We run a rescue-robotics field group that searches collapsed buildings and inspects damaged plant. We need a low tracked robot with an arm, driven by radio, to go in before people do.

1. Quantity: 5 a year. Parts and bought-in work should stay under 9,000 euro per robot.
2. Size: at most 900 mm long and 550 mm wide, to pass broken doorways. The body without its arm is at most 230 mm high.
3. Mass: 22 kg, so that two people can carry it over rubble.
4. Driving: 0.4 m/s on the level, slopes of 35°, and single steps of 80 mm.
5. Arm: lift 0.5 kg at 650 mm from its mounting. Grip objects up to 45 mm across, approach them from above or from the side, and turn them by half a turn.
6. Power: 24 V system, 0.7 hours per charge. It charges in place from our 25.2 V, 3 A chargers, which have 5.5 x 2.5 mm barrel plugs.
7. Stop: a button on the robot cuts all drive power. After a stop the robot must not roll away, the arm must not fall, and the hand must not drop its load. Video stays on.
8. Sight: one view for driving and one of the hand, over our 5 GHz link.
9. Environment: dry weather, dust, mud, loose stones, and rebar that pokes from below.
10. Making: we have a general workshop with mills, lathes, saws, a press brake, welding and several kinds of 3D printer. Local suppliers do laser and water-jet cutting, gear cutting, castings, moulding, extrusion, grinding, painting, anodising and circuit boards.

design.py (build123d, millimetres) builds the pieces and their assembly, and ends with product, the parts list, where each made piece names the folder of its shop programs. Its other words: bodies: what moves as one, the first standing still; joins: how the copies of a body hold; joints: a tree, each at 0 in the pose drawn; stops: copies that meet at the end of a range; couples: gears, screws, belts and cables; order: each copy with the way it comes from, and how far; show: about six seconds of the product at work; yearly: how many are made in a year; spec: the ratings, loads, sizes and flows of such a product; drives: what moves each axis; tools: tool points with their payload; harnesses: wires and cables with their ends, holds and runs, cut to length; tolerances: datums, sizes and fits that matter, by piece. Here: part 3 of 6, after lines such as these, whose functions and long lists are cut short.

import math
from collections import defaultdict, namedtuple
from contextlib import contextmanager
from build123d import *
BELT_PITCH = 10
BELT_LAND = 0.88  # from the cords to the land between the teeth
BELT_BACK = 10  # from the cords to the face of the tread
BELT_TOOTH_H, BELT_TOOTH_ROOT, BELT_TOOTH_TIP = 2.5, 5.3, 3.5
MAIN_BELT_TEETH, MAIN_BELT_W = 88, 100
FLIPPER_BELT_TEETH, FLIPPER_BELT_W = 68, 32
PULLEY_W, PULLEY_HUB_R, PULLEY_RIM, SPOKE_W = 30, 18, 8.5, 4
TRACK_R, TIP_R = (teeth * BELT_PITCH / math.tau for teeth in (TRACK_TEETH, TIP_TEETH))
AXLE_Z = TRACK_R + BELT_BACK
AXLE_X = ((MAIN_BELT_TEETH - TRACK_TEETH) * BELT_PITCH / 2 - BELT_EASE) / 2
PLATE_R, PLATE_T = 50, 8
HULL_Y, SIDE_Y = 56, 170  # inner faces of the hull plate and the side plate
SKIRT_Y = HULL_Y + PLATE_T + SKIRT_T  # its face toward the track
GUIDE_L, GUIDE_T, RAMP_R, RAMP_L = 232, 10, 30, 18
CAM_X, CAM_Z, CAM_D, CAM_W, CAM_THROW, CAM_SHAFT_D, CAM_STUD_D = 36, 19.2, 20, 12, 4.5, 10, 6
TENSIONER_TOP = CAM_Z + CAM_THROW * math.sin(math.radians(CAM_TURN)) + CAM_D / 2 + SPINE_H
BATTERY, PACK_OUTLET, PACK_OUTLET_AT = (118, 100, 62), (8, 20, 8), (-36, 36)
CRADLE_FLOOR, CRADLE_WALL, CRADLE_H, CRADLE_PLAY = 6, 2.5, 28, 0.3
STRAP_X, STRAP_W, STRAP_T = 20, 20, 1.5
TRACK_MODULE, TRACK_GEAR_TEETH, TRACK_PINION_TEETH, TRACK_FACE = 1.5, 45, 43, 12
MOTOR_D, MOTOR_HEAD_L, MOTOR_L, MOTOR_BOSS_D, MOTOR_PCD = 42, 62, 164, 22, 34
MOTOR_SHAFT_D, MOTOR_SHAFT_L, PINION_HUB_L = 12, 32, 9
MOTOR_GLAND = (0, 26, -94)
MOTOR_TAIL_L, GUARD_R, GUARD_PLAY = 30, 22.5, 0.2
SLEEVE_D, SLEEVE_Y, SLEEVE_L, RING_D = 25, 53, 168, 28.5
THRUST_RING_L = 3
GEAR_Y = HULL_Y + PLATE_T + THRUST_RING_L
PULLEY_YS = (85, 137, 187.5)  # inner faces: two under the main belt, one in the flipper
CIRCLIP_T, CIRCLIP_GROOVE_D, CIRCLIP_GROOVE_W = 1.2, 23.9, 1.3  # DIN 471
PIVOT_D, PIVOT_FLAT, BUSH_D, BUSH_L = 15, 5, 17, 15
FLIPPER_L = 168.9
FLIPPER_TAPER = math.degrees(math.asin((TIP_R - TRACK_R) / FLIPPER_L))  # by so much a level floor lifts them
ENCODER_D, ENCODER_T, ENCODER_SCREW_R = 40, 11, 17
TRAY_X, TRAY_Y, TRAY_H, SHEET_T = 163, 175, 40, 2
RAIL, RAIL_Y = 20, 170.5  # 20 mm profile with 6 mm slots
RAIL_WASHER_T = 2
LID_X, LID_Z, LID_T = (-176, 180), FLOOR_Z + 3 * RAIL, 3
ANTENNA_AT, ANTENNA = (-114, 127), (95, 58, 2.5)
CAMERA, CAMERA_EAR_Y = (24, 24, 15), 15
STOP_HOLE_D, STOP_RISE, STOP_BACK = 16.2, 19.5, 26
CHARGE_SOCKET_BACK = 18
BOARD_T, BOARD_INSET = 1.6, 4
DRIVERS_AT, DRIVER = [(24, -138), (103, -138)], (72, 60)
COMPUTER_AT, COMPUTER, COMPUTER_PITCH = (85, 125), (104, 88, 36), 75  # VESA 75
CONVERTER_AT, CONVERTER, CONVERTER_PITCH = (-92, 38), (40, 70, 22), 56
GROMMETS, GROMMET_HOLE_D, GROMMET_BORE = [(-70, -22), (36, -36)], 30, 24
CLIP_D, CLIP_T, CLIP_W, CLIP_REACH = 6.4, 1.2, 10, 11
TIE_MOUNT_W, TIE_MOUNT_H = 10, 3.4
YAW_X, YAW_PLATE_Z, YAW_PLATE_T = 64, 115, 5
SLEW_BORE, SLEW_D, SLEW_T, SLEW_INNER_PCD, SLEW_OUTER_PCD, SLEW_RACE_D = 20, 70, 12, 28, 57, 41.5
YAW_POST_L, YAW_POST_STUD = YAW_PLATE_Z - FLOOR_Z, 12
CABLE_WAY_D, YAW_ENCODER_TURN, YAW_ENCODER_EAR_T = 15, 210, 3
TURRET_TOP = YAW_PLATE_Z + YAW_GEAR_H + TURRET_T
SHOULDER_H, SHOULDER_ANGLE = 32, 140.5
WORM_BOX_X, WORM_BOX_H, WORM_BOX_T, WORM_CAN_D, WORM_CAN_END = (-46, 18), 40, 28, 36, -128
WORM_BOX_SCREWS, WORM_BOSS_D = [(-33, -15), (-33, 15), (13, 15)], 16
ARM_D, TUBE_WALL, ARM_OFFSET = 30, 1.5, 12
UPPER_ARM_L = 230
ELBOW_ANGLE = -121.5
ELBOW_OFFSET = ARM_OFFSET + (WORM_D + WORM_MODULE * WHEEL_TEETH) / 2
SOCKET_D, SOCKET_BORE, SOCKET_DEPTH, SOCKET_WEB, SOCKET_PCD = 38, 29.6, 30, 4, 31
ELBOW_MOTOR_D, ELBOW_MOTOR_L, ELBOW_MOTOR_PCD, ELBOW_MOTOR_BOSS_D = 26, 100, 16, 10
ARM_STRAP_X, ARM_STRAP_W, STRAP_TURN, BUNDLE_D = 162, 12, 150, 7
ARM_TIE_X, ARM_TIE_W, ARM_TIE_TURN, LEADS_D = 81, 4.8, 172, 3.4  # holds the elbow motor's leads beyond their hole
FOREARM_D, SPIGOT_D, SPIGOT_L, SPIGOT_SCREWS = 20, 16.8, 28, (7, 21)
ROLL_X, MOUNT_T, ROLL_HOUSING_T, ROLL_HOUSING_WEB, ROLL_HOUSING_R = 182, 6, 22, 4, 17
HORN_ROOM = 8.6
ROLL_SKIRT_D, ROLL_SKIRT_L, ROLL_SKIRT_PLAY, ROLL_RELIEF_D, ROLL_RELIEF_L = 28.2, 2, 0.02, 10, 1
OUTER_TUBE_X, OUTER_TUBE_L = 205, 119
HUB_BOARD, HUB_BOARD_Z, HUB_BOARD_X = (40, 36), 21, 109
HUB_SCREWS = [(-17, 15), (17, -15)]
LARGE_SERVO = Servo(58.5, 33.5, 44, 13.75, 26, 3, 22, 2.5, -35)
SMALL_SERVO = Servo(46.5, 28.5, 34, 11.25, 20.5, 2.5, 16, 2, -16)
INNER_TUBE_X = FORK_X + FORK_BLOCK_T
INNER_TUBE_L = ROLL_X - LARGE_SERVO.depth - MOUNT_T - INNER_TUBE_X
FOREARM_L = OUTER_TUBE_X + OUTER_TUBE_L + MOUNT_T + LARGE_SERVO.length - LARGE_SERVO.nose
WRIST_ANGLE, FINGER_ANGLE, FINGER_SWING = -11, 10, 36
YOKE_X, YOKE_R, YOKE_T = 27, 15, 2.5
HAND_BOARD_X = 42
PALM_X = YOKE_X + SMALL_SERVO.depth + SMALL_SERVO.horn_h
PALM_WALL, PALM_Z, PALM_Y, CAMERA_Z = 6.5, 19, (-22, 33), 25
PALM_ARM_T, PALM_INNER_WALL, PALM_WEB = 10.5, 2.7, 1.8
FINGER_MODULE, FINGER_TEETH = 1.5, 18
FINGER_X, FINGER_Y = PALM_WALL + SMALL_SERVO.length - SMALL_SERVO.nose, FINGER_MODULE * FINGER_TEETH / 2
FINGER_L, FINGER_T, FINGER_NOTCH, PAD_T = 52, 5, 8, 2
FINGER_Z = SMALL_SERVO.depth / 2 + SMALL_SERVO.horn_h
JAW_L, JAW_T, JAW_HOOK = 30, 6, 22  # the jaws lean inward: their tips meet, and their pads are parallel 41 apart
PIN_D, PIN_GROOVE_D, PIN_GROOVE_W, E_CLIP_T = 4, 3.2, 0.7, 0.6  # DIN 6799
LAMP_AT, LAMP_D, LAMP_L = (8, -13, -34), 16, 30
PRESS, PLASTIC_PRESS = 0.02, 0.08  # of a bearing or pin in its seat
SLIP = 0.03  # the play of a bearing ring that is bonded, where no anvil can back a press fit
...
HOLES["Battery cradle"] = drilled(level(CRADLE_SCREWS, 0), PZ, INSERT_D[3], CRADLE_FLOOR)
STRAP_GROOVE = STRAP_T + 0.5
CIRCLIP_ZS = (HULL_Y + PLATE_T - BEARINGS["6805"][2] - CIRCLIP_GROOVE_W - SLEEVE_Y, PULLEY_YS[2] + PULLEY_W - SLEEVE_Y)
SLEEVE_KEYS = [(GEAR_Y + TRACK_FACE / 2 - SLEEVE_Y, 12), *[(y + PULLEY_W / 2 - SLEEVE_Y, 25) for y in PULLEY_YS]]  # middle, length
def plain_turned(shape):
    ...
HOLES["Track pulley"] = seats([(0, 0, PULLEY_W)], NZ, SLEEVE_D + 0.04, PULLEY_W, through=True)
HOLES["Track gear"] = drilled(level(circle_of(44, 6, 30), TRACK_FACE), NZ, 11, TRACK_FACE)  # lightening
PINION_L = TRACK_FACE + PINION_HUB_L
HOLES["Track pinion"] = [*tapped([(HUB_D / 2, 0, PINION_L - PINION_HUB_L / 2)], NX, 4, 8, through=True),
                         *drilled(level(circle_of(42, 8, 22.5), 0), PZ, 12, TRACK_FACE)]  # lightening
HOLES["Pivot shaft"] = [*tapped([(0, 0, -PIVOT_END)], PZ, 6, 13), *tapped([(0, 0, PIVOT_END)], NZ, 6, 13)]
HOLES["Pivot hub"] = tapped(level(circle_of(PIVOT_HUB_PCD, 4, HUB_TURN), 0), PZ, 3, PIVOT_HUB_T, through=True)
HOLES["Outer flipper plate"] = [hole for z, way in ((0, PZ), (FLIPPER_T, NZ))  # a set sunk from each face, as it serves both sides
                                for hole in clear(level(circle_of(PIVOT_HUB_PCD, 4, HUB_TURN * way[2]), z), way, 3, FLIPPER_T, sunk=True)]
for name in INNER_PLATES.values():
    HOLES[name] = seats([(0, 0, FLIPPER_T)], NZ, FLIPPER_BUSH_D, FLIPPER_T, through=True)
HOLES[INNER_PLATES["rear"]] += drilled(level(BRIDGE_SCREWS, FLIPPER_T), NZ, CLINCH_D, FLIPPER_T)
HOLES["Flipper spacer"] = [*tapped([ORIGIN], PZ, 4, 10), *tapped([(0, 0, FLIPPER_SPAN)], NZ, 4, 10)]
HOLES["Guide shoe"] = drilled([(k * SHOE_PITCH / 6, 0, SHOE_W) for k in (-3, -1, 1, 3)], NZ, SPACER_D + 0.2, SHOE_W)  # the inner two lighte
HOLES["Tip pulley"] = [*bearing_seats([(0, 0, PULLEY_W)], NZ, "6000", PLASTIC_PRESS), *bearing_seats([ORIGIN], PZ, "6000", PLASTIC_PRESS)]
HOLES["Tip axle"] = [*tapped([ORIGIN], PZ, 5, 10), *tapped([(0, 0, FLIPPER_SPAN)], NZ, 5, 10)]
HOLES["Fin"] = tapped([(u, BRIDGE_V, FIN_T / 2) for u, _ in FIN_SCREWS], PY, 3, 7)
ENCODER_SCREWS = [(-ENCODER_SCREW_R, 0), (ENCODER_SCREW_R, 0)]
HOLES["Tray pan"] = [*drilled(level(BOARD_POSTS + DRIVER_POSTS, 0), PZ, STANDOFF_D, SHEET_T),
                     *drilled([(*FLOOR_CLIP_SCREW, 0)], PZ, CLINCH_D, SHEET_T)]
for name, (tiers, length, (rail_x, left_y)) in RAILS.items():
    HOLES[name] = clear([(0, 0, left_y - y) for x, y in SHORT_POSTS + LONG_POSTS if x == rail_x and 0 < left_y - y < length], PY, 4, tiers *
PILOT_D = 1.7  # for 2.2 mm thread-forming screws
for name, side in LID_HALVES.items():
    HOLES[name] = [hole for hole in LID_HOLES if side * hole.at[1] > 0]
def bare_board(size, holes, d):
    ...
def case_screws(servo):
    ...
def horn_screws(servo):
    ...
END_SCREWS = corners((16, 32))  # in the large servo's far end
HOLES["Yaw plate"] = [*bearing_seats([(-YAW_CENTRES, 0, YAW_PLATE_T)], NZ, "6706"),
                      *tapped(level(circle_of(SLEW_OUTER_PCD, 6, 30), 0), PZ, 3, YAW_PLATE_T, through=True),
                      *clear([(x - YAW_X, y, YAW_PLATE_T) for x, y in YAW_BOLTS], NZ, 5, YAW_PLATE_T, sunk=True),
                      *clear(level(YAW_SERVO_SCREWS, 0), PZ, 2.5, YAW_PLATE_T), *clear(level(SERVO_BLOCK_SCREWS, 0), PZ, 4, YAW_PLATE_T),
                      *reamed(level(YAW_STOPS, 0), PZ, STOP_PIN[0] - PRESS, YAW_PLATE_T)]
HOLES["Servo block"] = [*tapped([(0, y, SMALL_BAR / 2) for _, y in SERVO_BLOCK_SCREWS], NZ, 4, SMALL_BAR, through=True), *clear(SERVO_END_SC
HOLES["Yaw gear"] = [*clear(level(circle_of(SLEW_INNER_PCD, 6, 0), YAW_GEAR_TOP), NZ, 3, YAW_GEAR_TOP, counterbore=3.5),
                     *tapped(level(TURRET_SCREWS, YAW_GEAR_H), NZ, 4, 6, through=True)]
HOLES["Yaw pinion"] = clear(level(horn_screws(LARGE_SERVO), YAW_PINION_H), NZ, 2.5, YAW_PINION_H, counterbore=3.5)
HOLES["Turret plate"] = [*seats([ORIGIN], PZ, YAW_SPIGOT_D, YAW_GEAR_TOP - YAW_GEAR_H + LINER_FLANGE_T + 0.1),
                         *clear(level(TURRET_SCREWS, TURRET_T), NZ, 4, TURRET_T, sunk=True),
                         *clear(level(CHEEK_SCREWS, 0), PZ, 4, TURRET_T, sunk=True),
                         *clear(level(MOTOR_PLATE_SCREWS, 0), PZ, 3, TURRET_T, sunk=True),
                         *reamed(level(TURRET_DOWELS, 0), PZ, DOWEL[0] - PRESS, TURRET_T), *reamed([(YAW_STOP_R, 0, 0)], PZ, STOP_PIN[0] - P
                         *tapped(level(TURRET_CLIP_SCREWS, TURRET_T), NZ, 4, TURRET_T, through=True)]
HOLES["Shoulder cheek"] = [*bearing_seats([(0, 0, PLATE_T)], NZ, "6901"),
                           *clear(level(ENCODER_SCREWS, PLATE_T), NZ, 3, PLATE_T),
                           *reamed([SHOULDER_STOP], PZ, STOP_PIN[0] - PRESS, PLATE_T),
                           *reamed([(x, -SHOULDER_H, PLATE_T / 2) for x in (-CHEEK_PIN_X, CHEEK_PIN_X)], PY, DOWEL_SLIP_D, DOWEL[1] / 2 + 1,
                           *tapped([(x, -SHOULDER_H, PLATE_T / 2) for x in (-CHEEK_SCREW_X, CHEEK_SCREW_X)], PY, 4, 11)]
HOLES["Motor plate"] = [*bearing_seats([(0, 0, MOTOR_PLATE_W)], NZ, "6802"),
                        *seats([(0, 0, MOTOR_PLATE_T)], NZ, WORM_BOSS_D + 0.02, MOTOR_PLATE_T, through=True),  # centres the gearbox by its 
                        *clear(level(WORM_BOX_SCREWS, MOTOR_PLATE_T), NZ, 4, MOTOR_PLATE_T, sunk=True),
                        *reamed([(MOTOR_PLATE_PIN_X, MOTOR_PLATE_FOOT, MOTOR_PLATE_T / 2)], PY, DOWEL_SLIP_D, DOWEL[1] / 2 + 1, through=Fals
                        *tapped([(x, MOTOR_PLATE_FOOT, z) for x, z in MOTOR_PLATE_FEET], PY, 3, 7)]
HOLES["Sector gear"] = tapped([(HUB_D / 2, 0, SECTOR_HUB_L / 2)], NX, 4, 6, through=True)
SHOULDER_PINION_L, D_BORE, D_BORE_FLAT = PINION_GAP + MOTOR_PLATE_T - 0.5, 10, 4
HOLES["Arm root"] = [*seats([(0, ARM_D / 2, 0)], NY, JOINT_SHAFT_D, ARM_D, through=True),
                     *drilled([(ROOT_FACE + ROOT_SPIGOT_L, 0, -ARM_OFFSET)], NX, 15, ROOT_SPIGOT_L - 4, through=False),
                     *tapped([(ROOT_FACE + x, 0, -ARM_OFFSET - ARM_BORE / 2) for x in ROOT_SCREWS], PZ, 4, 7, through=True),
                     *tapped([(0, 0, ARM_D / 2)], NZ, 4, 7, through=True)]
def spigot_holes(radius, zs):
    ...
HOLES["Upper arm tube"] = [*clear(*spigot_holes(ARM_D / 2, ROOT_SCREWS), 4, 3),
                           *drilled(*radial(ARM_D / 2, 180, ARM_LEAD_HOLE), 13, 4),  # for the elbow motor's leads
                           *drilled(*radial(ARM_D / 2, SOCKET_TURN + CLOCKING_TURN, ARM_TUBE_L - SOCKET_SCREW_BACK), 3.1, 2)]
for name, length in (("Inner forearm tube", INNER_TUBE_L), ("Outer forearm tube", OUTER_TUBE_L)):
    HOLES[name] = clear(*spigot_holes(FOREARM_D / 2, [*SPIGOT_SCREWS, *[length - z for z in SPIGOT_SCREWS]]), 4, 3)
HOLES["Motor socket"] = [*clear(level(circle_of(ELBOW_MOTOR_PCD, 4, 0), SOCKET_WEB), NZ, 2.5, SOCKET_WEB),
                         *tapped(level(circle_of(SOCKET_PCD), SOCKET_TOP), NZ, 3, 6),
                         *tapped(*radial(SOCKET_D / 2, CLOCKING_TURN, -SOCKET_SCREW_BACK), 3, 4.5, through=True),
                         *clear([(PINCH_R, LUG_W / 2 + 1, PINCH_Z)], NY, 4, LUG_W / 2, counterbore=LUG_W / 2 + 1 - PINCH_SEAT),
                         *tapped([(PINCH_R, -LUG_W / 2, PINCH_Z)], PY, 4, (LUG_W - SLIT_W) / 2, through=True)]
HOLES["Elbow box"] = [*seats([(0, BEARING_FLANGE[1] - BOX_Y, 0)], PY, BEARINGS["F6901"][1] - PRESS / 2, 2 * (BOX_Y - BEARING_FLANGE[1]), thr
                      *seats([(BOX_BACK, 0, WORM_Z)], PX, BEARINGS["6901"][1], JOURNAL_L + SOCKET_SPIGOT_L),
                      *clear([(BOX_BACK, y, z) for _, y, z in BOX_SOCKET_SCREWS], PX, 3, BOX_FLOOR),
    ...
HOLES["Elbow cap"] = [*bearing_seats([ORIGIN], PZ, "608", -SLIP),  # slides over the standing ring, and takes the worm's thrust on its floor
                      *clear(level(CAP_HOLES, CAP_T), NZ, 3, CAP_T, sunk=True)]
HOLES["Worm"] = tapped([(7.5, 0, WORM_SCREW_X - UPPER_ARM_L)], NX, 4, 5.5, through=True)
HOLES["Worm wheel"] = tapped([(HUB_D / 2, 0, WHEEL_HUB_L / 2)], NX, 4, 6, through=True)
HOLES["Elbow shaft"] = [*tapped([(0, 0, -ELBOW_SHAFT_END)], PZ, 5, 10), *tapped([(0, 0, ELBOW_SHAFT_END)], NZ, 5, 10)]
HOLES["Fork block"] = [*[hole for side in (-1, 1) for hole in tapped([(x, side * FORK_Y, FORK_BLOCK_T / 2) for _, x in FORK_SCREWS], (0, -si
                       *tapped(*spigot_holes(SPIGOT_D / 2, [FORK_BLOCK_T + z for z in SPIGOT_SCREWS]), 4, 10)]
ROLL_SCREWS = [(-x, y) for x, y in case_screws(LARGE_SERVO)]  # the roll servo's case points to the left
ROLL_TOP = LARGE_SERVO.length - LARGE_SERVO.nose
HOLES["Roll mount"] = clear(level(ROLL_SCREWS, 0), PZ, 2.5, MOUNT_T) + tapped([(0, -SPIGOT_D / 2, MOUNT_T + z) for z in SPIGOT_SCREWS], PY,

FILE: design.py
def make_roll_mount():
    with BuildPart() as mount:
        block((-LARGE_SERVO.nose - 1, ROLL_TOP + 1), (-ROLL_HOUSING_R, ROLL_HOUSING_R), (0, MOUNT_T))
        fillet(mount.edges().filter_by(Axis.Z), 3)
        spigot((0, 0, MOUNT_T), PZ, SPIGOT_D, SPIGOT_L)
        rod((28, 0, 0), PZ, 22, MOUNT_T, CUT)  # lightening
        drill(HOLES["Roll mount"])
    return mount.part


_, ROLL_BEARING_D, ROLL_BEARING_W = BEARINGS["6803"]
ROLL_SEAT_Z, ROLL_LIP_D = HORN_ROOM + 1, 23
HOLES["Roll housing"] = [*seats([(0, 0, ROLL_HOUSING_T)], NZ, ROLL_BEARING_D - PRESS, ROLL_HOUSING_T - ROLL_SEAT_Z),
                         *clear(level(ROLL_SCREWS[:2], 0), PZ, 2.5, ROLL_HOUSING_WEB), *clear(level(ROLL_SCREWS[2:], 0), PZ, 2.5, ROLL_HOUSING_T)]


def make_roll_housing():  # its two bearings keep the forearm's bending off the servo
    r = ROLL_HOUSING_R
    with BuildPart() as housing:
        block((-r, ROLL_TOP + 1), (-r, r), (0, ROLL_HOUSING_T))
        fillet(housing.edges().filter_by(Axis.Z), 3)
        block((r, ROLL_TOP + 1), (-r, r), (ROLL_HOUSING_WEB, ROLL_HOUSING_T), CUT)
        rod(ORIGIN, PZ, LARGE_SERVO.horn_d + 3, HORN_ROOM, CUT)  # room for the horn and the shaft's flange
        rod(ORIGIN, PZ, ROLL_LIP_D, ROLL_HOUSING_T, CUT)
        drill(HOLES["Roll housing"])
    return housing.part


ROLL_SPACER = ring(ROLL_BEARING_D - 0.2, ROLL_LIP_D - 1, ROLL_HOUSING_T - ROLL_SEAT_Z - 2 * ROLL_BEARING_W)


def make_roll_spacer():
    return plain_turned(ROLL_SPACER)


ROLL_SHAFT_X = ROLL_X + LARGE_SERVO.horn_h
ROLL_SEAT_END, ROLL_FLANGE_T = OUTER_TUBE_X - ROLL_SHAFT_X, 2.5
ROLL_SHAFT_END = ROLL_SEAT_END + SPIGOT_L
ROLL_SHAFT = Round([(ROLL_SKIRT_D, -ROLL_SKIRT_L, ROLL_FLANGE_T), (BEARINGS["6803"][0] - SLIP, ROLL_FLANGE_T, ROLL_SEAT_END), (SPIGOT_D, ROLL_SEAT_END, ROLL_SHAFT_END)],
                   [(LARGE_SERVO.horn_d + ROLL_SKIRT_PLAY, -ROLL_SKIRT_L, 0), (ROLL_RELIEF_D, 0, ROLL_RELIEF_L), (0, ROLL_RELIEF_L, ROLL_SHAFT_END)])
HOLES["Roll shaft"] = [*clear(level(horn_screws(LARGE_SERVO), 0), PZ, 2.5, ROLL_FLANGE_T),
                       *tapped(*spigot_holes(SPIGOT_D / 2, [ROLL_SEAT_END + z for z in SPIGOT_SCREWS]), 4, 10)]


def make_roll_shaft():  # its skirt centres it on the horn, so that its bearings run in line with the servo's
    with BuildPart() as shaft:
        turned(ROLL_SHAFT)
        drill(HOLES["Roll shaft"])
    return shaft.part


HOLES["Wrist flange"] = clear(level(END_SCREWS, 0), PZ, 2.5, MOUNT_T) + tapped(*spigot_holes(SPIGOT_D / 2, [MOUNT_T + z for z in SPIGOT_SCREWS]), 4, 10)


def make_wrist_flange():
    with BuildPart() as plate:
        with BuildSketch():
            RectangleRounded(LARGE_SERVO.width + 2.5, LARGE_SERVO.depth, 4)
        extrude(amount=MOUNT_T)
        spigot((0, 0, MOUNT_T), PZ, SPIGOT_D, SPIGOT_L)
        drill(HOLES["Wrist flange"])
    return plate.part


YOKE_Y = LARGE_SERVO.depth / 2 + LARGE_SERVO.horn_h


def make_pitch_yoke():
    edge = YOKE_Y - YOKE_T
    with BuildPart() as yoke:
        with BuildSketch():
            Rectangle(2 * YOKE_R, 2 * edge)
            with Locations((-19, 0)):
                RectangleRounded(38, 31, 3)
        extrude(amount=YOKE_T)
        for side in (-1, 1):
            flange((side * YOKE_R, side * edge), (-side * YOKE_R, side * edge), YOKE_T, YOKE_X - 2 * YOKE_T)
            rod((0, side * YOKE_Y, YOKE_X), (0, side, 0), 2 * YOKE_R, YOKE_T)
            drill(clear([(x, side * YOKE_Y, YOKE_X + z) for x, z in horn_screws(LARGE_SERVO)], (0, side, 0), 2.5, YOKE_T))
        drill(clear(level(case_screws(SMALL_SERVO), 0), PZ, 2.5, YOKE_T))
    return yoke.part


def board_deck(z):
    """A printed deck with two posts for a junction board."""
    with BuildSketch(Plane.XY.offset(z)) as deck:
        RectangleRounded(*HUB_BOARD, 3)
    extrude(deck.sketch, amount=3)
    for x, y in HUB_SCREWS:
        rod((x, y, z), PZ, 5.6, HUB_BOARD_Z - z)
    drill(drilled(level(HUB_SCREWS, HUB_BOARD_Z), NZ, PILOT_D, 6.5))


SADDLE_SLEEVE_D = 6  # the tube's screws clamp through metal
SADDLE_SCREW_XS = [INNER_TUBE_X + INNER_TUBE_L - z - HUB_BOARD_X for z in SPIGOT_SCREWS]

def make_board_saddle():
    with BuildPart() as saddle:
        board_deck(FOREARM_D / 2)
        block((-HUB_BOARD[0] / 2, HUB_BOARD[0] / 2), (-11, 11), (4, FOREARM_D / 2))
        rod((SADDLE_SCREW_XS[0], 0, 4), PZ, SADDLE_SLEEVE_D + 7, FOREARM_D / 2 - 1)
        rod((-HUB_BOARD[0] / 2, 0, 0), PX, FOREARM_D, INNER_TUBE_L, CUT)
        drill(drilled([(x, 0, 0) for x in SADDLE_SCREW_XS], PZ, SADDLE_SLEEVE_D + 0.3, HUB_BOARD_Z))
    return saddle.part


SIDE_SCREWS = [(x, -SMALL_SERVO.depth / 2 + z) for x in (-4, -28) for z in (-6, 6)]  # in both sides of the small servo
PERCH_SCREWS = [(YOKE_X + SMALL_SERVO.depth + z - HAND_BOARD_X, x) for x, z in SIDE_SCREWS[:2]]
PERCH_T = 3


def make_board_perch():  # straddles the hand's roll servo
    half = SMALL_SERVO.width / 2
    with BuildPart() as perch:
        board_deck(YOKE_R + 0.5)
        for side in (-1, 1):
            block((-9, 13), (side * half, side * (half + PERCH_T)), (-8, YOKE_R + 0.5))
            drill(clear([(x, side * half, z) for x, z in PERCH_SCREWS], (0, side, 0), 2.5, PERCH_T))
    return perch.part


SERVO_SIDES = (FINGER_Y - SMALL_SERVO.width / 2, FINGER_Y + SMALL_SERVO.width / 2)
PALM_SCREWS, INNER_PALM_SCREWS = ([(FINGER_X + x, y, z + SMALL_SERVO.depth / 2) for x, z in SIDE_SCREWS] for y in (PALM_Y[1], SERVO_SIDES[0] - PALM_INNER_WALL))
HAND_CAMERA_SCREWS = [(CAMERA[0] / 2, y) for y in (-CAMERA_EAR_Y, CAMERA_EAR_Y)]
PALM_SINK = 2.5
HOLES["Palm"] = drilled([(FINGER_X, -FINGER_Y, -PALM_Z)], PZ, PIN_D + 0.1, 2 * PALM_Z)


def make_palm():  # a closed box round the gripper servo, screwed to both its sides, so that the servo's case ties the fingers' axes together
    lug_t, lamp_y, lamp_z = LAMP_AT
    arm_r = -PALM_Y[0] - FINGER_Y
    with BuildPart() as palm:
        block((0, PALM_WALL), PALM_Y, (-PALM_Z, PALM_Z))
        block((0, FINGER_X + 1), (SERVO_SIDES[1], PALM_Y[1]), (-PALM_Z, PALM_Z))
        block((0, FINGER_X + arm_r), (SERVO_SIDES[0] - PALM_INNER_WALL, SERVO_SIDES[0]), (-PALM_Z, PALM_Z))
        for low in (-PALM_Z, PALM_Z - PALM_WEB):  # webs, as far as the horns
            block((0, FINGER_X - SMALL_SERVO.horn_d / 2 - 1), SERVO_SIDES, (low, low + PALM_WEB))
        for low in (-PALM_Z, PALM_Z - PALM_ARM_T):  # the two arms that carry the idle finger
            block((0, FINGER_X), (PALM_Y[0], SERVO_SIDES[0]), (low, low + PALM_ARM_T))
            block((FINGER_X, FINGER_X + arm_r), (-FINGER_Y, SERVO_SIDES[0]), (low, low + PALM_ARM_T))
            rod((FINGER_X, -FINGER_Y, low), PZ, 2 * arm_r, PALM_ARM_T)
        block((0, CAMERA[0]), (-CAMERA_EAR_Y - 4, CAMERA_EAR_Y + 4), (PALM_Z - 1, CAMERA_Z))  # camera shelf
        block((0, lug_t), (lamp_y - LAMP_D / 2, lamp_y + LAMP_D / 2), (lamp_z, -PALM_Z))  # lamp lug
        rod((0, lamp_y, lamp_z), PX, LAMP_D, lug_t)
        block([FINGER_X + SMALL_SERVO.socket + x for x in (-4.5, 4.5)], (FINGER_Y, PALM_Y[1]), (-8, 8), CUT)  # window for the servo's plug
        drill(HOLES["Palm"])
        drill(clear([(PALM_WALL, y, z) for y, z in horn_screws(SMALL_SERVO)], NX, 2, PALM_WALL, counterbore=PALM_SINK))
        drill(clear(PALM_SCREWS, NY, 2.5, 6) + clear(INNER_PALM_SCREWS, PY, 2.5, PALM_INNER_WALL) + clear([(0, lamp_y, lamp_z)], PX, 3, lug_t))
        drill(drilled(level(HAND_CAMERA_SCREWS, CAMERA_Z), NZ, PILOT_D, 6))
    return palm.part


def jaw_face(inward):
    """The face of a jaw that its pad is glued to: x runs along it and ends at the tip, z points to the work."""
    return Pos(FINGER_L, inward * FINGER_Y) * Rot(0, 0, inward * JAW_HOOK) * at((0, -inward * PAD_T, 0), (0, inward, 0), PX)


def jaw_outline():
    top = FINGER_Z + FINGER_T
    with BuildSketch() as outline:
        Polygon((-JAW_L, -top), (0, -top), (0, -15), (-FINGER_NOTCH, -9), (-FINGER_NOTCH, 9), (0, 15), (0, top), (-JAW_L, top), align=None)
    return outline.sketch


def finger_body(inward, tooth_turn):
    """Two geared arms that straddle the servo, joined by a notched jaw. inward: the side of y toward the other finger."""
    hub_r, top = FINGER_Y - PAD_T, FINGER_Z + FINGER_T
    round_jaw = [tuple((jaw_face(inward) * Pos(x, 0, z)).position)[:2] for x, z in ((-JAW_L, -2 * JAW_T), (0, -JAW_T), (0, 0), (-JAW_L, 0))]
    with BuildSketch() as arm:
        add(gear_outline(FINGER_MODULE, FINGER_TEETH, 0.25), rotation=tooth_turn)
        Polygon(*[(0, 0), *[polar(40, inward * (angle + tooth_turn)) for angle in (50, 100, 150)]][::inward], align=None, mode=Mode.INTERSECT)
        Circle(hub_r)
        Polygon(*[(0, -inward * hub_r), *round_jaw, (0, inward * hub_r)][::inward], align=None)
    for z in (-top, FINGER_Z):
        extrude(Pos(0, 0, z) * arm.sketch, amount=FINGER_T, dir=PZ)
    extrude(jaw_face(inward) * jaw_outline(), amount=-JAW_T)
    split(bisect_by=Plane.YZ.offset(FINGER_L + PAD_T), keep=Keep.BOTTOM)  # blunts the tip


FINGER_SINK = 1


def make_driven_finger():
    with BuildPart() as finger:
        finger_body(-1, 180 / FINGER_TEETH)
        for side in (-1, 1):
            drill(clear(level(horn_screws(SMALL_SERVO), side * (FINGER_Z + FINGER_T)), (0, 0, -side), 2, FINGER_T, counterbore=FINGER_SINK))
    return finger.part


def make_idle_finger():
    with BuildPart() as finger:
        finger_body(1, 0)
        rod((0, 0, -FINGER_Z - FINGER_T), PZ, PIN_D + 0.3, 2 * (FINGER_Z + FINGER_T), CUT)
    return finger.part


PIN_GRIP = FINGER_Z + FINGER_T + 0.2
PIN_GROOVES, PIN_END = [(-PIN_GRIP - PIN_GROOVE_W, -PIN_GRIP), (PIN_GRIP, PIN_GRIP + PIN_GROOVE_W)], 27
FINGER_PIN = Round([(PIN_D, -PIN_END, PIN_GROOVES[0][0]), (PIN_GROOVE_D, *PIN_GROOVES[0]), (PIN_D, -PIN_GRIP, PIN_GRIP),
                    (PIN_GROOVE_D, *PIN_GROOVES[1]), (PIN_D, PIN_GROOVES[1][1], PIN_END)])


def make_finger_pin():
    return plain_turned(FINGER_PIN)


def make_finger_pad():
    with BuildPart() as pad:
        extrude(jaw_outline(), amount=PAD_T)
    return pad.part


# ---------------------------------------------------------------- bought parts
def toothed_belt(wheels, teeth, width, first):
    """An endless belt, anticlockwise round pitch circles (x, y, r); first: from the start of the first straight run to a tooth."""
    pairs = list(zip(wheels, wheels[1:] + wheels[:1]))
    runs = [math.sqrt(math.dist(a[:2], b[:2]) ** 2 - (b[2] - a[2]) ** 2) for a, b in pairs]
    normals = [math.atan2(b[1] - a[1], b[0] - a[0]) - math.atan2(run, a[2] - b[2]) for (a, b), run in zip(pairs, runs)]
    wraps = [(after - before) % math.tau for before, after in zip(normals, normals[1:] + normals[:1])]
    legs = [(*wheel_pair, *rest) for wheel_pair, *rest in zip(pairs, runs, normals, wraps)]
    length = sum(run + b[2] * wrap for _, b, run, _, wrap in legs)
    on = lambda wheel, angle, out: Vector(*wheel[:2]) + Vector(*polar(wheel[2] + out, math.degrees(angle)))

    def point(s, out):
        s %= length
        for a, b, run, normal, wrap in legs:
            if s < run:
                return on(a, normal, out) * (1 - s / run) + on(b, normal, out) * (s / run)
            if s <= run + b[2] * wrap:
                return on(b, normal + (s - run) / b[2], out)
            s -= run + b[2] * wrap

    tooth = [(-BELT_TOOTH_ROOT / 2, 0), (-BELT_TOOTH_TIP / 2, BELT_TOOTH_H), (BELT_TOOTH_TIP / 2, BELT_TOOTH_H), (BELT_TOOTH_ROOT / 2, 0)]
    inside = Wire.make_polygon([point(first + k * length / teeth + s, -BELT_LAND - depth) for k in range(teeth) for s, depth in tooth])
    with BuildLine() as tread:
        for a, b, _, normal, wrap in legs:
            Line(on(a, normal, BELT_BACK), on(b, normal, BELT_BACK))
            ThreePointArc(*[on(b, normal + share * wrap, BELT_BACK) for share in (0, 0.5, 1)])
    with BuildPart() as belt:
        extrude(Face(tread.wire(), [inside]), amount=width / 2, both=True)
    return belt.part


def make_main_belt():
    over_ramp = RAMP_R + BELT_TOOTH_H + BELT_LAND
    wheels = [(x, 0, TRACK_R) for x in (-AXLE_X, AXLE_X)] + [(x, TENSIONER_TOP - RAMP_R, over_ramp) for x in (CREST_X, -CREST_X)]
    return toothed_belt(wheels, MAIN_BELT_TEETH, MAIN_BELT_W, AXLE_X + BELT_PITCH / 2)


def make_flipper_belt():
    half_wrap = TRACK_R * math.radians(90 - FLIPPER_TAPER)
    return toothed_belt([(0, 0, TRACK_R), (FLIPPER_L, 0, TIP_R)], FLIPPER_BELT_TEETH, FLIPPER_BELT_W, -half_wrap)


def make_washer(d, bore, length):
    """Any plain bought ring: washer, spacer, bush or buffer."""
    with BuildPart() as washer:
        rod(ORIGIN, PZ, d, length)
        rod(ORIGIN, PZ, bore, length, CUT)
    return washer.part


def make_bearing_ring(number, outer):
    bore, d, width = BEARINGS[number]
    race = bore + 0.32 * (d - bore)
    if outer and number.startswith("F"):
        flange_d, flange_t = BEARING_FLANGE
        return plain_turned(Round([(d, 0, width - flange_t), (flange_d, width - flange_t, width)], [(race + 0.4, 0, width)]))
    return make_washer(d, race + 0.4, width) if outer else make_washer(race, bore, width)


def hexagon(z, across, height, mode=Mode.ADD):
    with BuildSketch(Plane.XY.offset(z)) as outline:
        RegularPolygon(across / 2, 6, major_radius=False)
    extrude(outline.sketch, amount=height, mode=mode)


def make_cap_screw(size, length):
    head, key = CAP_HEAD[size]
    with BuildPart() as screw:
        rod(ORIGIN, PZ, head, size)
        chamfer(screw.edges().sort_by(Axis.Z)[-1], size / 10)
        rod(ORIGIN, NZ, size, length)
        hexagon(size, key, -0.55 * size, CUT)
    return screw.part


def make_button_screw(size, length):
    head, key = BUTTON_HEAD[size]
    with BuildPart() as screw:
        with BuildSketch(Plane.XZ):
            with BuildLine():
                Polyline((0.4 * size, 0.55 * size), (0, 0.55 * size), (0, -length), (size / 2, -length), (size / 2, 0), (head / 2, 0), (head / 2, 0.08 * size))
                RadiusArc((0.4 * size, 0.55 * size), (head / 2, 0.08 * size), size)
            make_face()
        revolve(axis=Axis.Z)
        hexagon(0.55 * size, key, -0.33 * size, CUT)
    return screw.part


def make_sunk_screw(size, length):
    with BuildPart() as screw:
        cone(ORIGIN, NZ, SUNK_HEAD * size, size, (SUNK_HEAD - 1) * size / 2)
        rod(ORIGIN, NZ, size, length)
        hexagon(0, BUTTON_HEAD[size][1], -0.44 * size, CUT)
    return screw.part


def make_cam_nut():
    with BuildPart() as nut:
        hexagon(0, 10, 5.2)
        rod(ORIGIN, PZ, CAM_STUD_D, 5.2, CUT)
    return nut.part


def make_pin(d, length):
    return plain_turned(Round([(d + 0.01, 0, length)]))


def make_set_screw(size, length):
    with BuildPart() as screw:
        spigot(ORIGIN, NZ, size, length)
        hexagon(0, size / 2, -size / 2, CUT)
    return screw.part


def make_tapping_screw(size, length):
    with BuildPart() as screw:
        rod(ORIGIN, PZ, 4.2, 1.8)
        fillet(screw.edges().sort_by(Axis.Z)[-1], 0.8)
        rod(ORIGIN, NZ, size, length - 1.8)
        cone((0, 0, 1.8 - length), NZ, size, 0.4, 1.8)
        with PolarLocations(0, 2, angular_range=180):  # cross recess
            block((-1, 1), (-0.25, 0.25), (0.9, 1.8), CUT)
    return screw.part


def make_key(width, length):
    with BuildPart() as key:
        with BuildSketch():
            SlotOverall(length, width)
        extrude(amount=width)
    return key.part


def make_e_clip():
    """Opens toward +x."""
    with BuildPart() as clip:
        with BuildSketch():
            Circle(3.5)
            Circle(PIN_GROOVE_D / 2, mode=CUT)
            Rectangle(7, 2.7, align=(Align.MIN, Align.CENTER), mode=CUT)
        extrude(amount=E_CLIP_T)
    return clip.part


def make_clinch_nut():
    with BuildPart() as nut:
        rod(ORIGIN, PZ, 7.9, 2)
        rod(ORIGIN, NZ, CLINCH_D, 0.9)
        rod((0, 0, 2), NZ, 4, 3, CUT)
    return nut.part


def make_insert(size, length=LID_T):
    with BuildPart() as insert:
        rod(ORIGIN, NZ, INSERT_D[size], length)
        rod(ORIGIN, NZ, size, length, CUT)
    return insert.part


def make_lock_nut():
    with BuildPart() as nut:
        hexagon(0, 7, 3.2)
        spigot((0, 0, 3.2), PZ, 6.6, 1.8)
        rod(ORIGIN, PZ, 4, 5, CUT)
    return nut.part


def make_circlip():
    lugs = [polar(CIRCLIP_GROOVE_D / 2 + 2.2, angle) for angle in (-17, 17)]
    with BuildPart() as clip:
        with BuildSketch():
            with Locations((-0.6, 0)):
                Circle(CIRCLIP_GROOVE_D / 2 + 2.4)
            with Locations(*lugs):
                Circle(2.3)
                Circle(1, mode=CUT)
            Circle(CIRCLIP_GROOVE_D / 2, mode=CUT)
            Rectangle(SLEEVE_D, 4.2, align=(Align.MIN, Align.CENTER), mode=CUT)
        extrude(amount=CIRCLIP_T)
    return clip.part


POST_LENGTHS = {"Short lid post": RAIL - RAIL_WASHER_T, "Long lid post": 2 * RAIL - RAIL_WASHER_T}
for name, length in POST_LENGTHS.items():
    HOLES[name] = tapped([ORIGIN], PZ, 4, 9, through=True) + tapped([(0, 0, length)], NZ, 4, 9, through=True)
HOLES["Yaw post"] = tapped([(0, 0, YAW_POST_L)], NZ, 5, 13, through=True)


def make_hexagon_post(name, across, length, stud=0):
    with BuildPart() as post:
        hexagon(0, across, length)
        if stud:
            spigot(ORIGIN, NZ, HOLES[name][0].d, stud)
        drill(HOLES[name])
    return post.part


HOLES["Slot nut"] = tapped([ORIGIN], NZ, 4, 3.4, through=True)


def make_slot_nut():
    with BuildPart() as nut:
        with BuildSketch(Plane.YZ):
            Polygon((5, 0), (-5, 0), (-5, -1.6), (-3.2, -3.4), (3.2, -3.4), (5, -1.6), align=None)
        extrude(amount=5, both=True)
        drill(HOLES["Slot nut"])
    return nut.part


def make_grommet():
    lip = GROMMET_HOLE_D + 5
    return plain_turned(Round([(lip, -2, 0), (GROMMET_HOLE_D, 0, SHEET_T), (lip, SHEET_T, SHEET_T + 2)], [(GROMMET_BORE, -2, SHEET_T + 2)]))


CLIP_Z = CLIP_D / 2 + CLIP_T


def make_cable_clip():
    """The cable runs along y; the screw stands at +x."""
    with BuildPart() as clip:
        rod((0, -CLIP_W / 2, CLIP_Z), PY, 2 * CLIP_Z, CLIP_W)
        block((0, CLIP_REACH + 5), (-CLIP_W / 2, CLIP_W / 2), (0, 2 * CLIP_T))
        rod((0, -CLIP_W / 2, CLIP_Z), PY, CLIP_D, CLIP_W, CUT)
        rod((CLIP_REACH, 0, 0), PZ, 4.4, 2 * CLIP_T, CUT)
    return clip.part


def make_tie_mount(width=TIE_MOUNT_W):
    """The cable runs along x, the tie along y."""
    with BuildPart() as mount:
        Box(width, width, 1, align=STANDING)
        Box(6.4, 4, TIE_MOUNT_H, align=STANDING)
        block((-1.8, 1.8), (-2, 2), (1, TIE_MOUNT_H - 1), CUT)
    return mount.part


STRAPPED_H = BATTERY[2] + CRADLE_FLOOR - STRAP_GROOVE


def make_battery_strap():
    with BuildPart() as strap:
        with BuildSketch(Plane.YZ):
            RectangleRounded(BATTERY[1] + 2 * STRAP_T, STRAPPED_H + 2 * STRAP_T, STRAP_T)
            Rectangle(BATTERY[1], STRAPPED_H, mode=CUT)
        extrude(amount=STRAP_W / 2, both=True)
    return strap.part


STRAP_REACH, TIE_REACH, LOOP_TIE_REACH = (SOCKET_D + BUNDLE_D) / 2, (ARM_D + LEADS_D) / 2, (ARM_D + BUNDLE_D) / 2


def make_arm_strap(d, reach, width):
    """Round the arm and the cable bundle, which lies at +x."""
    with BuildPart() as strap:
        extrude(tapered_slot(d / 2 + 1, reach - d / 2 + 1, reach), amount=width / 2, both=True)
        extrude(tapered_slot(d / 2, reach - d / 2, reach), amount=width / 2, both=True, mode=CUT)
    return strap.part


def rounded_box(size, radius):
    with BuildSketch() as outline:
        RectangleRounded(size[0], size[1], radius)
    extrude(outline.sketch, amount=size[2])


def socket_mouth(point, out, row, pins):
    """The hollow of a JST XH socket."""
    with Locations(at(point, out, row)):
        Box(2.5 * pins + 2.6, 6, 5.2, align=(Align.CENTER, Align.CENTER, Align.MAX), mode=CUT)


def make_battery():
    with BuildPart() as pack:
        rounded_box(BATTERY, 4)
        with Locations((*PACK_OUTLET_AT, BATTERY[2])):  # the leads leave on top, and bend up within the pack's outline
            Box(*PACK_OUTLET, align=STANDING)
    return pack.part


HOLES["Track motor"] = tapped(level(circle_of(MOTOR_PCD), 0), NZ, 4, 10, through=True)


def make_track_motor():  # gearhead, motor, brake and encoder in one sealed case
    with BuildPart() as motor:
        turned(Round([(MOTOR_D - 4, -MOTOR_L, MOTOR_TAIL_L - MOTOR_L), (MOTOR_D - 2, MOTOR_TAIL_L - MOTOR_L, -MOTOR_HEAD_L), (MOTOR_D, -MOTOR_HEAD_L, 0), (MOTOR_BOSS_D, 0, 3)]))
        rod(MOTOR_GLAND, NY, 12, 8)
        rod((0, 0, 3), NZ, MOTOR_SHAFT_D + 0.1, 23, CUT)
        drill(HOLES["Track motor"])
    return motor.part


MOTOR_KEY_Z = GEAR_Y - HULL_Y + PINION_L / 2


def make_track_motor_shaft():
    with BuildPart() as shaft:
        spigot((0, 0, -20), PZ, MOTOR_SHAFT_D - 0.02, MOTOR_SHAFT_L + 21)
        key_seat(MOTOR_SHAFT_D, MOTOR_KEY_Z, 4, 20)
    return shaft.part


HOLES["Shoulder motor"] = tapped(level(WORM_BOX_SCREWS, 0), NZ, 4, 8, through=True)


def make_shoulder_motor():
    axis_z, can_l = -WORM_BOX_T / 2, WORM_BOX_X[0] - WORM_CAN_END
    with BuildPart() as motor:
        block(WORM_BOX_X, (-WORM_BOX_H / 2, WORM_BOX_H / 2), (-WORM_BOX_T, 0))
        fillet(motor.edges().filter_by(Axis.Z).group_by(Axis.X)[-1], 6)
        rod((WORM_BOX_X[0], 0, axis_z), NX, WORM_BOX_T - 2, 2)
        rod((WORM_BOX_X[0] - 2, 0, axis_z), NX, WORM_CAN_D - 2, can_l - 2)
        for start, length in ((2, 18), (23, 14), (40, 34)):  # flange, flux ring, can
            spigot((WORM_BOX_X[0] - start, 0, axis_z), NX, WORM_CAN_D, length)
        spigot(ORIGIN, PZ, WORM_BOSS_D, 3)
        rod((0, 0, 3), NZ, D_BORE + 0.1, 23, CUT)
        drill(HOLES["Shoulder motor"])
    return motor.part


def flatted_shaft(d, flat, inside, length):
    with BuildPart() as shaft:
        spigot((0, 0, -inside), PZ, d - 0.02, inside + length)
        block((flat, d), (-d, d), (5, length), CUT)
    return shaft.part


def make_shoulder_motor_shaft():
    return flatted_shaft(D_BORE, D_BORE_FLAT - 0.02, 20, 24)


HOLES["Elbow motor"] = tapped(level(circle_of(ELBOW_MOTOR_PCD, 4, 0), 0), NZ, 2.5, 5, through=True)


def make_elbow_motor():
    with BuildPart() as motor:
        turned(Round([(ELBOW_MOTOR_D - 0.4, -ELBOW_MOTOR_L, -38), (ELBOW_MOTOR_D, -38, -14), (ELBOW_MOTOR_D - 2, -14, 0), (ELBOW_MOTOR_BOSS_D, 0, 2)]))
        rod((0, 0, 2), NZ, 6.1, 14, CUT)
        drill(HOLES["Elbow motor"])
    return motor.part


def make_elbow_motor_shaft():
    return flatted_shaft(6, 2.5, 12, 25)


for name, servo in (("Large", LARGE_SERVO), ("Small", SMALL_SERVO)):
    HOLES[f"{name} servo"] = [*tapped(level(case_screws(servo), 0), NZ, 2.5, 5.5, through=True), *tapped(level(case_screws(servo), -servo.depth), PZ, 2.5, 5.5, through=True)]
    HOLES[f"{name} servo horn"] = tapped(level(horn_screws(servo), servo.horn_h), NZ, servo.horn_thread, servo.horn_h - 0.3, through=True)
HOLES["Large servo"] += tapped([(LARGE_SERVO.nose - LARGE_SERVO.length, y, z - LARGE_SERVO.depth / 2) for y, z in END_SCREWS], PX, 2.5, 5, through=True)
for side in (-1, 1):
    HOLES["Small servo"] += tapped([(x, side * SMALL_SERVO.width / 2, z) for x, z in SIDE_SCREWS], (0, -side, 0), 2.5, 5.5, through=True)


def make_servo(name, servo):
    with BuildPart() as case:
        block((servo.nose - servo.length, servo.nose), (-servo.width / 2, servo.width / 2), (-servo.depth, 0))
        chamfer(case.edges().filter_by(Axis.Z), 2)
        rod(ORIGIN, NZ, 10.1, 10, CUT)
        rod((0, 0, -servo.depth), PZ, 10.1, 10, CUT)
        for side in (-1, 1):
            socket_mouth((servo.socket, side * servo.width / 2, -servo.depth / 2), (0, side, 0), PZ, 4)
        drill(HOLES[name])
    return case.part


def make_servo_horn(name, servo):
    """The output; the same disc serves as the idler at the back."""
    with BuildPart() as horn:
        rod((0, 0, servo.horn_h), NZ, servo.horn_d, servo.horn_h - 0.3)
        rod((0, 0, servo.horn_h), NZ, 10, servo.horn_h + 10)
        drill(HOLES[name])
    return horn.part


HOLES["Encoder"] = tapped(level(ENCODER_SCREWS, 0), PZ, 3, ENCODER_T, through=True)
ENCODER_SOCKET = (0, ENCODER_D / 2 + 4, 4)


def make_encoder():
    with BuildPart() as case:
        turned(ring(ENCODER_D, 20.1, ENCODER_T))
        block((-7.5, 7.5), (15, ENCODER_SOCKET[1]), (0, 2 * ENCODER_SOCKET[2]))
        socket_mouth(ENCODER_SOCKET, PY, PX, 4)
        drill(HOLES["Encoder"])
    return case.part


YAW_ENCODER_SCREWS = circle_of(SLEW_OUTER_PCD, 2, 0)

def make_yaw_encoder():  # its two ears share screws with the slewing ring
    with BuildPart() as case:
        with BuildSketch():
            SlotCenterToCenter(SLEW_OUTER_PCD, 10)
        extrude(amount=YAW_ENCODER_EAR_T)
        spigot(ORIGIN, PZ, ENCODER_D, ENCODER_T)
        block((-7.5, 7.5), (15, ENCODER_SOCKET[1]), (0, 2 * ENCODER_SOCKET[2]))
        socket_mouth(ENCODER_SOCKET, PY, PX, 4)
        rod(ORIGIN, PZ, SLEW_RACE_D + 2, 0.5, CUT)
        rod(ORIGIN, PZ, SLEW_BORE + 5.1, ENCODER_T, CUT)
        drill(clear(level(YAW_ENCODER_SCREWS, 0), PZ, 3, YAW_ENCODER_EAR_T))
    return case.part


def make_encoder_hub(d, bore):
    return plain_turned(Round([(d, 1, ENCODER_T - 1)], [(bore, 1, ENCODER_T - 1)]))


SLEW_SINK = 3.3
HOLES["Slewing inner ring"] = tapped(level(circle_of(SLEW_INNER_PCD, 6, 0), SLEW_T), NZ, 3, SLEW_T, through=True)


def make_slewing_outer_ring():
    with BuildPart() as outer:
        turned(ring(SLEW_D, SLEW_RACE_D + 0.1, SLEW_T))
        drill(clear(level(circle_of(SLEW_OUTER_PCD, 6, 30), 0), PZ, 3, SLEW_T, counterbore=SLEW_SINK))
    return outer.part


def make_slewing_inner_ring():
    with BuildPart() as inner:
        turned(ring(SLEW_RACE_D - 0.1, SLEW_BORE, SLEW_T))
        drill(HOLES["Slewing inner ring"])
    return inner.part


# The driver's terminals face +y; its sockets face up
DRIVER_TERMINALS, DRIVER_TERMINAL_Z = {"supply": 0, "a": -17, "b": 17}, 7
DRIVER_SOCKETS, DRIVER_SOCKET_Z = {"a": (-31, 8, 6), "b": (31, 8, 6), "can in": (-31, -13, 4), "can out": (31, -13, 4)}, BOARD_T + 7


def make_motor_driver():
    with BuildPart() as driver:
        add(bare_board(DRIVER, corners(DRIVER, BOARD_INSET), 3.2))
        for x in DRIVER_TERMINALS.values():
            block((x - 7.6, x + 7.6), (DRIVER[1] / 2 - 11, DRIVER[1] / 2), (BOARD_T, 15))
            drill(drilled([(x + pole, DRIVER[1] / 2 - 5, 15) for pole in (-3.8, 3.8)], NZ, 4, 2))
        for x, y, pins in DRIVER_SOCKETS.values():
            block((x - 3.6, x + 3.6), (y - 1.25 * pins - 2, y + 1.25 * pins + 2), (BOARD_T, DRIVER_SOCKET_Z))
            socket_mouth((x, y, DRIVER_SOCKET_Z), PZ, PY, pins)
        for x in (-18, 0, 18):  # capacitors
            spigot((x, -22, BOARD_T), PZ, 12.5, 22)
    return driver.part


def make_driver_heat_sink():
    with BuildPart() as sink:
        Box(48, 28, 20, align=STANDING)
        with GridLocations(6.6, 0, 7, 1):
            block((-2.4, 2.4), (-14, 14), (4, 20), CUT)
    return sink.part


HOLES["Computer"] = tapped(level(corners((COMPUTER_PITCH, COMPUTER_PITCH)), 0), PZ, 4, 7, through=True)
COMPUTER_PORT_Z = 18
COMPUTER_AERIAL = (-COMPUTER[0] / 2 - 4, 28, 26)
COMPUTER_PORTS = {"supply": (-36, 2), "serial": (-14, 3), "hand video": (10, 2), "drive video": (34, 4)}  # along its -y face: x, pins


def make_computer():
    with BuildPart() as computer:
        rounded_box(COMPUTER, 5)
        with GridLocations(8, 0, 11, 1):  # cooling ribs
            block((-2.5, 2.5), (-COMPUTER[1] / 2, COMPUTER[1] / 2), (COMPUTER[2] - 6, COMPUTER[2]), CUT)
        for x, pins in COMPUTER_PORTS.values():
            socket_mouth((x, -COMPUTER[1] / 2, COMPUTER_PORT_Z), NY, PX, pins)
        rod(COMPUTER_AERIAL, PX, 6.3, 4)  # SMA
        drill(HOLES["Computer"])
    return computer.part


HOLES["Converter"] = tapped([(0, side * CONVERTER_PITCH / 2, 0) for side in (-1, 1)], PZ, 4, 7, through=True)


def make_converter():
    with BuildPart() as converter:
        rounded_box(CONVERTER, 3)
        with GridLocations(6, 0, 6, 1):
            block((-1.8, 1.8), (-CONVERTER[1] / 2, CONVERTER[1] / 2), (CONVERTER[2] - 5, CONVERTER[2]), CUT)
        drill(HOLES["Converter"])
    return converter.part


def make_antenna():
    with BuildPart() as panel:
        rounded_box(ANTENNA, 6)
    return panel.part


def make_camera():
    """Looks along +x."""
    lens = (CAMERA[0] / 2, 0, CAMERA[2] / 2 + 0.5)
    with BuildPart() as camera:
        rounded_box(CAMERA, 3)
        fillet(camera.edges().group_by(Axis.Z)[-1], 1.5)
        rounded_box((7, 2 * CAMERA_EAR_Y + 7, 2), 3)
        drill(drilled([(0, y, 0) for y in (-CAMERA_EAR_Y, CAMERA_EAR_Y)], PZ, 2.4, 2))
        spigot(lens, PX, 10.5, 12)
        cone((lens[0] + 12, 0, lens[2]), NX, 8.5, 5, 1.5, CUT)
    return camera.part


HOLES["Lamp"] = tapped([ORIGIN], PZ, 3, 10)


def make_lamp():
    with BuildPart() as lamp:
        turned(Round([(LAMP_D - 3, 0, LAMP_L - 12), (LAMP_D, LAMP_L - 12, LAMP_L)]))
        cone((0, 0, LAMP_L), NZ, LAMP_D - 3, 5, 4, CUT)
        drill(HOLES["Lamp"])
    return lamp.part


def make_stop_button():
    """The panel's face lies on z = 0."""
    with BuildPart() as button:
        turned(Round([(15, -STOP_BACK, -10), (16, -10, 0), (18, 0, 4), (13, 4, 14)]))
        rod((0, 0, 13), PZ, 29, 8)
        fillet(button.edges().sort_by(Axis.Z)[-1], 4)
    return button.part


def make_charge_socket():
    """The panel's face lies on z = 0."""
    with BuildPart() as socket:
        turned(Round([(10, -CHARGE_SOCKET_BACK, -9), (12, -9, 0), (15, 0, 2.5)]))
        rod((0, 0, 2.5), NZ, 5.7, 10, CUT)  # for a 5.5 x 2.5 barrel plug
        rod((0, 0, 1), NZ, 2.5, 9)
    return socket.part


def make_main_switch():
    """Goes through the panel from behind; the panel's face lies on z = 0."""
    with BuildPart() as switch:
        block((-14, 14), (-8, 8), (-SHEET_T - 16, -SHEET_T))
        rod((0, 0, -SHEET_T), PZ, 12, SHEET_T + 6)
        cone((0, 0, 5), (0.2, 0, 1), 8, 5, 13)
    return switch.part


def make_panel_nut(size):
    with BuildPart() as nut:
        hexagon(0, size + 2, 2)
        rod(ORIGIN, PZ, size, 2, CUT)
    return nut.part


# ---------------------------------------------------------------- the pose
CHASSIS = Pos(0, 0, AXLE_Z)
TURNED = CHASSIS * Rot(0, 0, 180)
SIDES = {"right": CHASSIS, "left": TURNED}  # the left side is the right one turned round
ENDS = {"front": CHASSIS, "rear": TURNED}
FLIPPERS = {end: frame * Pos(AXLE_X, 0, 0) * raised(FLIPPER_TAPER) for end, frame in ENDS.items()}
TURRET = CHASSIS * Pos(YAW_X, 0, TURRET_TOP)
SHOULDER = TURRET * Pos(0, 0, SHOULDER_H)
UPPER_ARM = SHOULDER * raised(SHOULDER_ANGLE)
ELBOW = UPPER_ARM * Pos(UPPER_ARM_L, 0, -ELBOW_OFFSET)
FOREARM = ELBOW * raised(ELBOW_ANGLE)
HAND = FOREARM * Pos(FOREARM_L, 0, 0) * raised(WRIST_ANGLE)
PALM = HAND * Pos(PALM_X, 0, 0)

# ---------------------------------------------------------------- assembly: each copy's place, body and step
# Screws go into metal with medium threadlocker, but for those in lock nuts and those that touch the polycarbonate. Gears run in grease.
PLACES, BODIES, JOINS, JOINTS, COUPLES, STOPS, DRIVES = defaultdict(list), defaultdict(list), [], [], [], [], []
BENCHES = [[]]  # the order of assembly, and of the groups being built aside


def point_of(place, *point):
    return [round(v, 3) for v in (place * Pos(*(point or ORIGIN))).position]


def way_of(place, way=PZ):
    return [round(v, 6) for v in (place * Pos(*way)).position - place.position]


def copy_of(name, body, place):
    PLACES[name].append(place)
    BODIES[body].append(f"{name}-{len(PLACES[name])}")
    return BODIES[body][-1]


def put_together(parts, way=PZ, travel=60, **how):
    """One step for several (name, body, place); way: where they come from, in the first one's coordinates."""
    copies = [copy_of(*part) for part in parts]
    BENCHES[-1].append({"put": copies, **(how or {"from": way_of(parts[0][2], way), "travel": travel})})
    return copies


def put(name, body, place, way=PZ, travel=60, join=None, **how):
    copy, = put_together([(name, body, place)], way, travel, **how)
    if join:
        JOINS.append([copy, *join])
    return copy


def put_each(name, body, frame, points, z=PZ, travel=60):
    return put_together([(name, body, frame * at(point, z)) for point in points], PZ, travel)


def screws(kind, size, length, body, frame, points, head=PZ):
    return put_each(f"{kind} screw M{size}x{length}", body, frame, points, head, length + 5)


def tapping_screws(body, frame, points):
    return put_each("Tapping screw", body, frame, points, PZ, 12)


def bearing(number, place, inner_body, outer_body, housing=None, way=PZ):
    inner, outer = put_together([(f"Bearing {number} inner ring", inner_body, place), (f"Bearing {number} outer ring", outer_body, place)], way, 30)
    if housing:
        JOINS.append([outer, housing, "press"])
    return inner


def key(width, length, body, shaft_place, shaft_d, middle):
    return put(f"Key {width}x{length}", body, shaft_place * at((shaft_d / 2 - KEYWAY[width][0], 0, middle), PX, PZ), PZ, 10)


def tie_mount(name, body, place, ground):
    FITTED[name, "tie"] = put("Tie mount", body, place, PZ, 10, join=(ground, "glue"))


@contextmanager
def aside(name, frame, way, travel):
    BENCHES.append([])
    yield
    steps = BENCHES.pop()
    BENCHES[-1] += [{"group": name, "steps": steps}, {"put": ["@" + name], "from": way_of(frame, way), "travel": travel}]


def hinge(name, on, moves, place, axis=PZ, **more):
    JOINTS.append({"name": name, "type": "hinge", "on": on, "moves": moves, "at": point_of(place), "axis": way_of(place, axis), **more})


def drive(joint, by, rated, peak, speed, **more):
    """peak: at the current limit of the driver or servo."""
    DRIVES.append({"joint": joint, "by": by[:2], "rated": rated, "peak": peak, "speed": speed, **more})


def meshed(turn, teeth, toward, other_teeth):
    """The turn of the gear that meshes with this one and lies in the direction toward."""
    return toward + 180 + 180 / other_teeth + (toward - turn) * teeth / other_teeth


def outward(side, x, y, z=0, turn=0):
    """A place on one side of the hull, its z pointing outward."""
    return SIDES[side] * at((x, -y, z), NY, PX) * Rot(0, 0, turn)


SLEEVES = {"drive": AXLE_X, "idle": -AXLE_X}  # the right motor drives the front sleeve, the left one the rear
FITTED = {}  # copies that later steps refer to


def assemble_sleeve(side, sleeve):
    body, on_axle = f"{side} {sleeve} sleeve", lambda y: outward(side, SLEEVES[sleeve], y, turn=FLIPPER_TAPER)
    with aside(body, on_axle(0), PZ, 60):
        tube = FITTED[side, sleeve] = put("Drive sleeve", body, on_axle(SLEEVE_Y))
        put("Pivot bush", body, on_axle(SLEEVE_Y), NZ, join=(tube, "press"))
        put("Pivot bush", body, on_axle(SLEEVE_Y + SLEEVE_L - BUSH_L), join=(tube, "press"))
        put("Pulley spacer", body, on_axle(PULLEY_YS[0] + PULLEY_W), NZ, 100)
        for (middle, length), y, way in zip(SLEEVE_KEYS[1:], PULLEY_YS, (NZ, PZ)):
            key(5, length, body, on_axle(SLEEVE_Y), SLEEVE_D, middle)
            FITTED[side, sleeve, "pulley"] = put("Track pulley", body, on_axle(y), way, 100)
        put("Thrust ring", body, on_axle(SIDE_Y - THRUST_RING_L))
        if sleeve == "drive":
            case_at = outward(side, 0, SKIRT_Y)
            put("Seal ring", body, on_axle(GEAR_Y + TRACK_FACE), NZ)
            with aside(f"{side} gear case", case_at, NZ, 60):
                case = put("Gear case", "chassis", case_at)
                JOINS.extend([insert, case, "press"] for insert in put_each("Long insert", "chassis", case_at, level(CASE_SCREWS, 0), NZ, 10))
            key(5, SLEEVE_KEYS[0][1], body, on_axle(SLEEVE_Y), SLEEVE_D, SLEEVE_KEYS[0][0])
            FITTED[side, "gear"] = put("Track gear", body, on_axle(GEAR_Y), NZ)
        put("Thrust ring" if sleeve == "drive" else "Idler spacer", body, on_axle(HULL_Y + PLATE_T), NZ)
    JOINS.append([FITTED[side, sleeve, "bearing"], tube, "press"])
    put("Circlip", body, on_axle(SLEEVE_Y + CIRCLIP_ZS[0] + CIRCLIP_GROOVE_W - CIRCLIP_T), NZ, 15, join=(tube, "snap"))
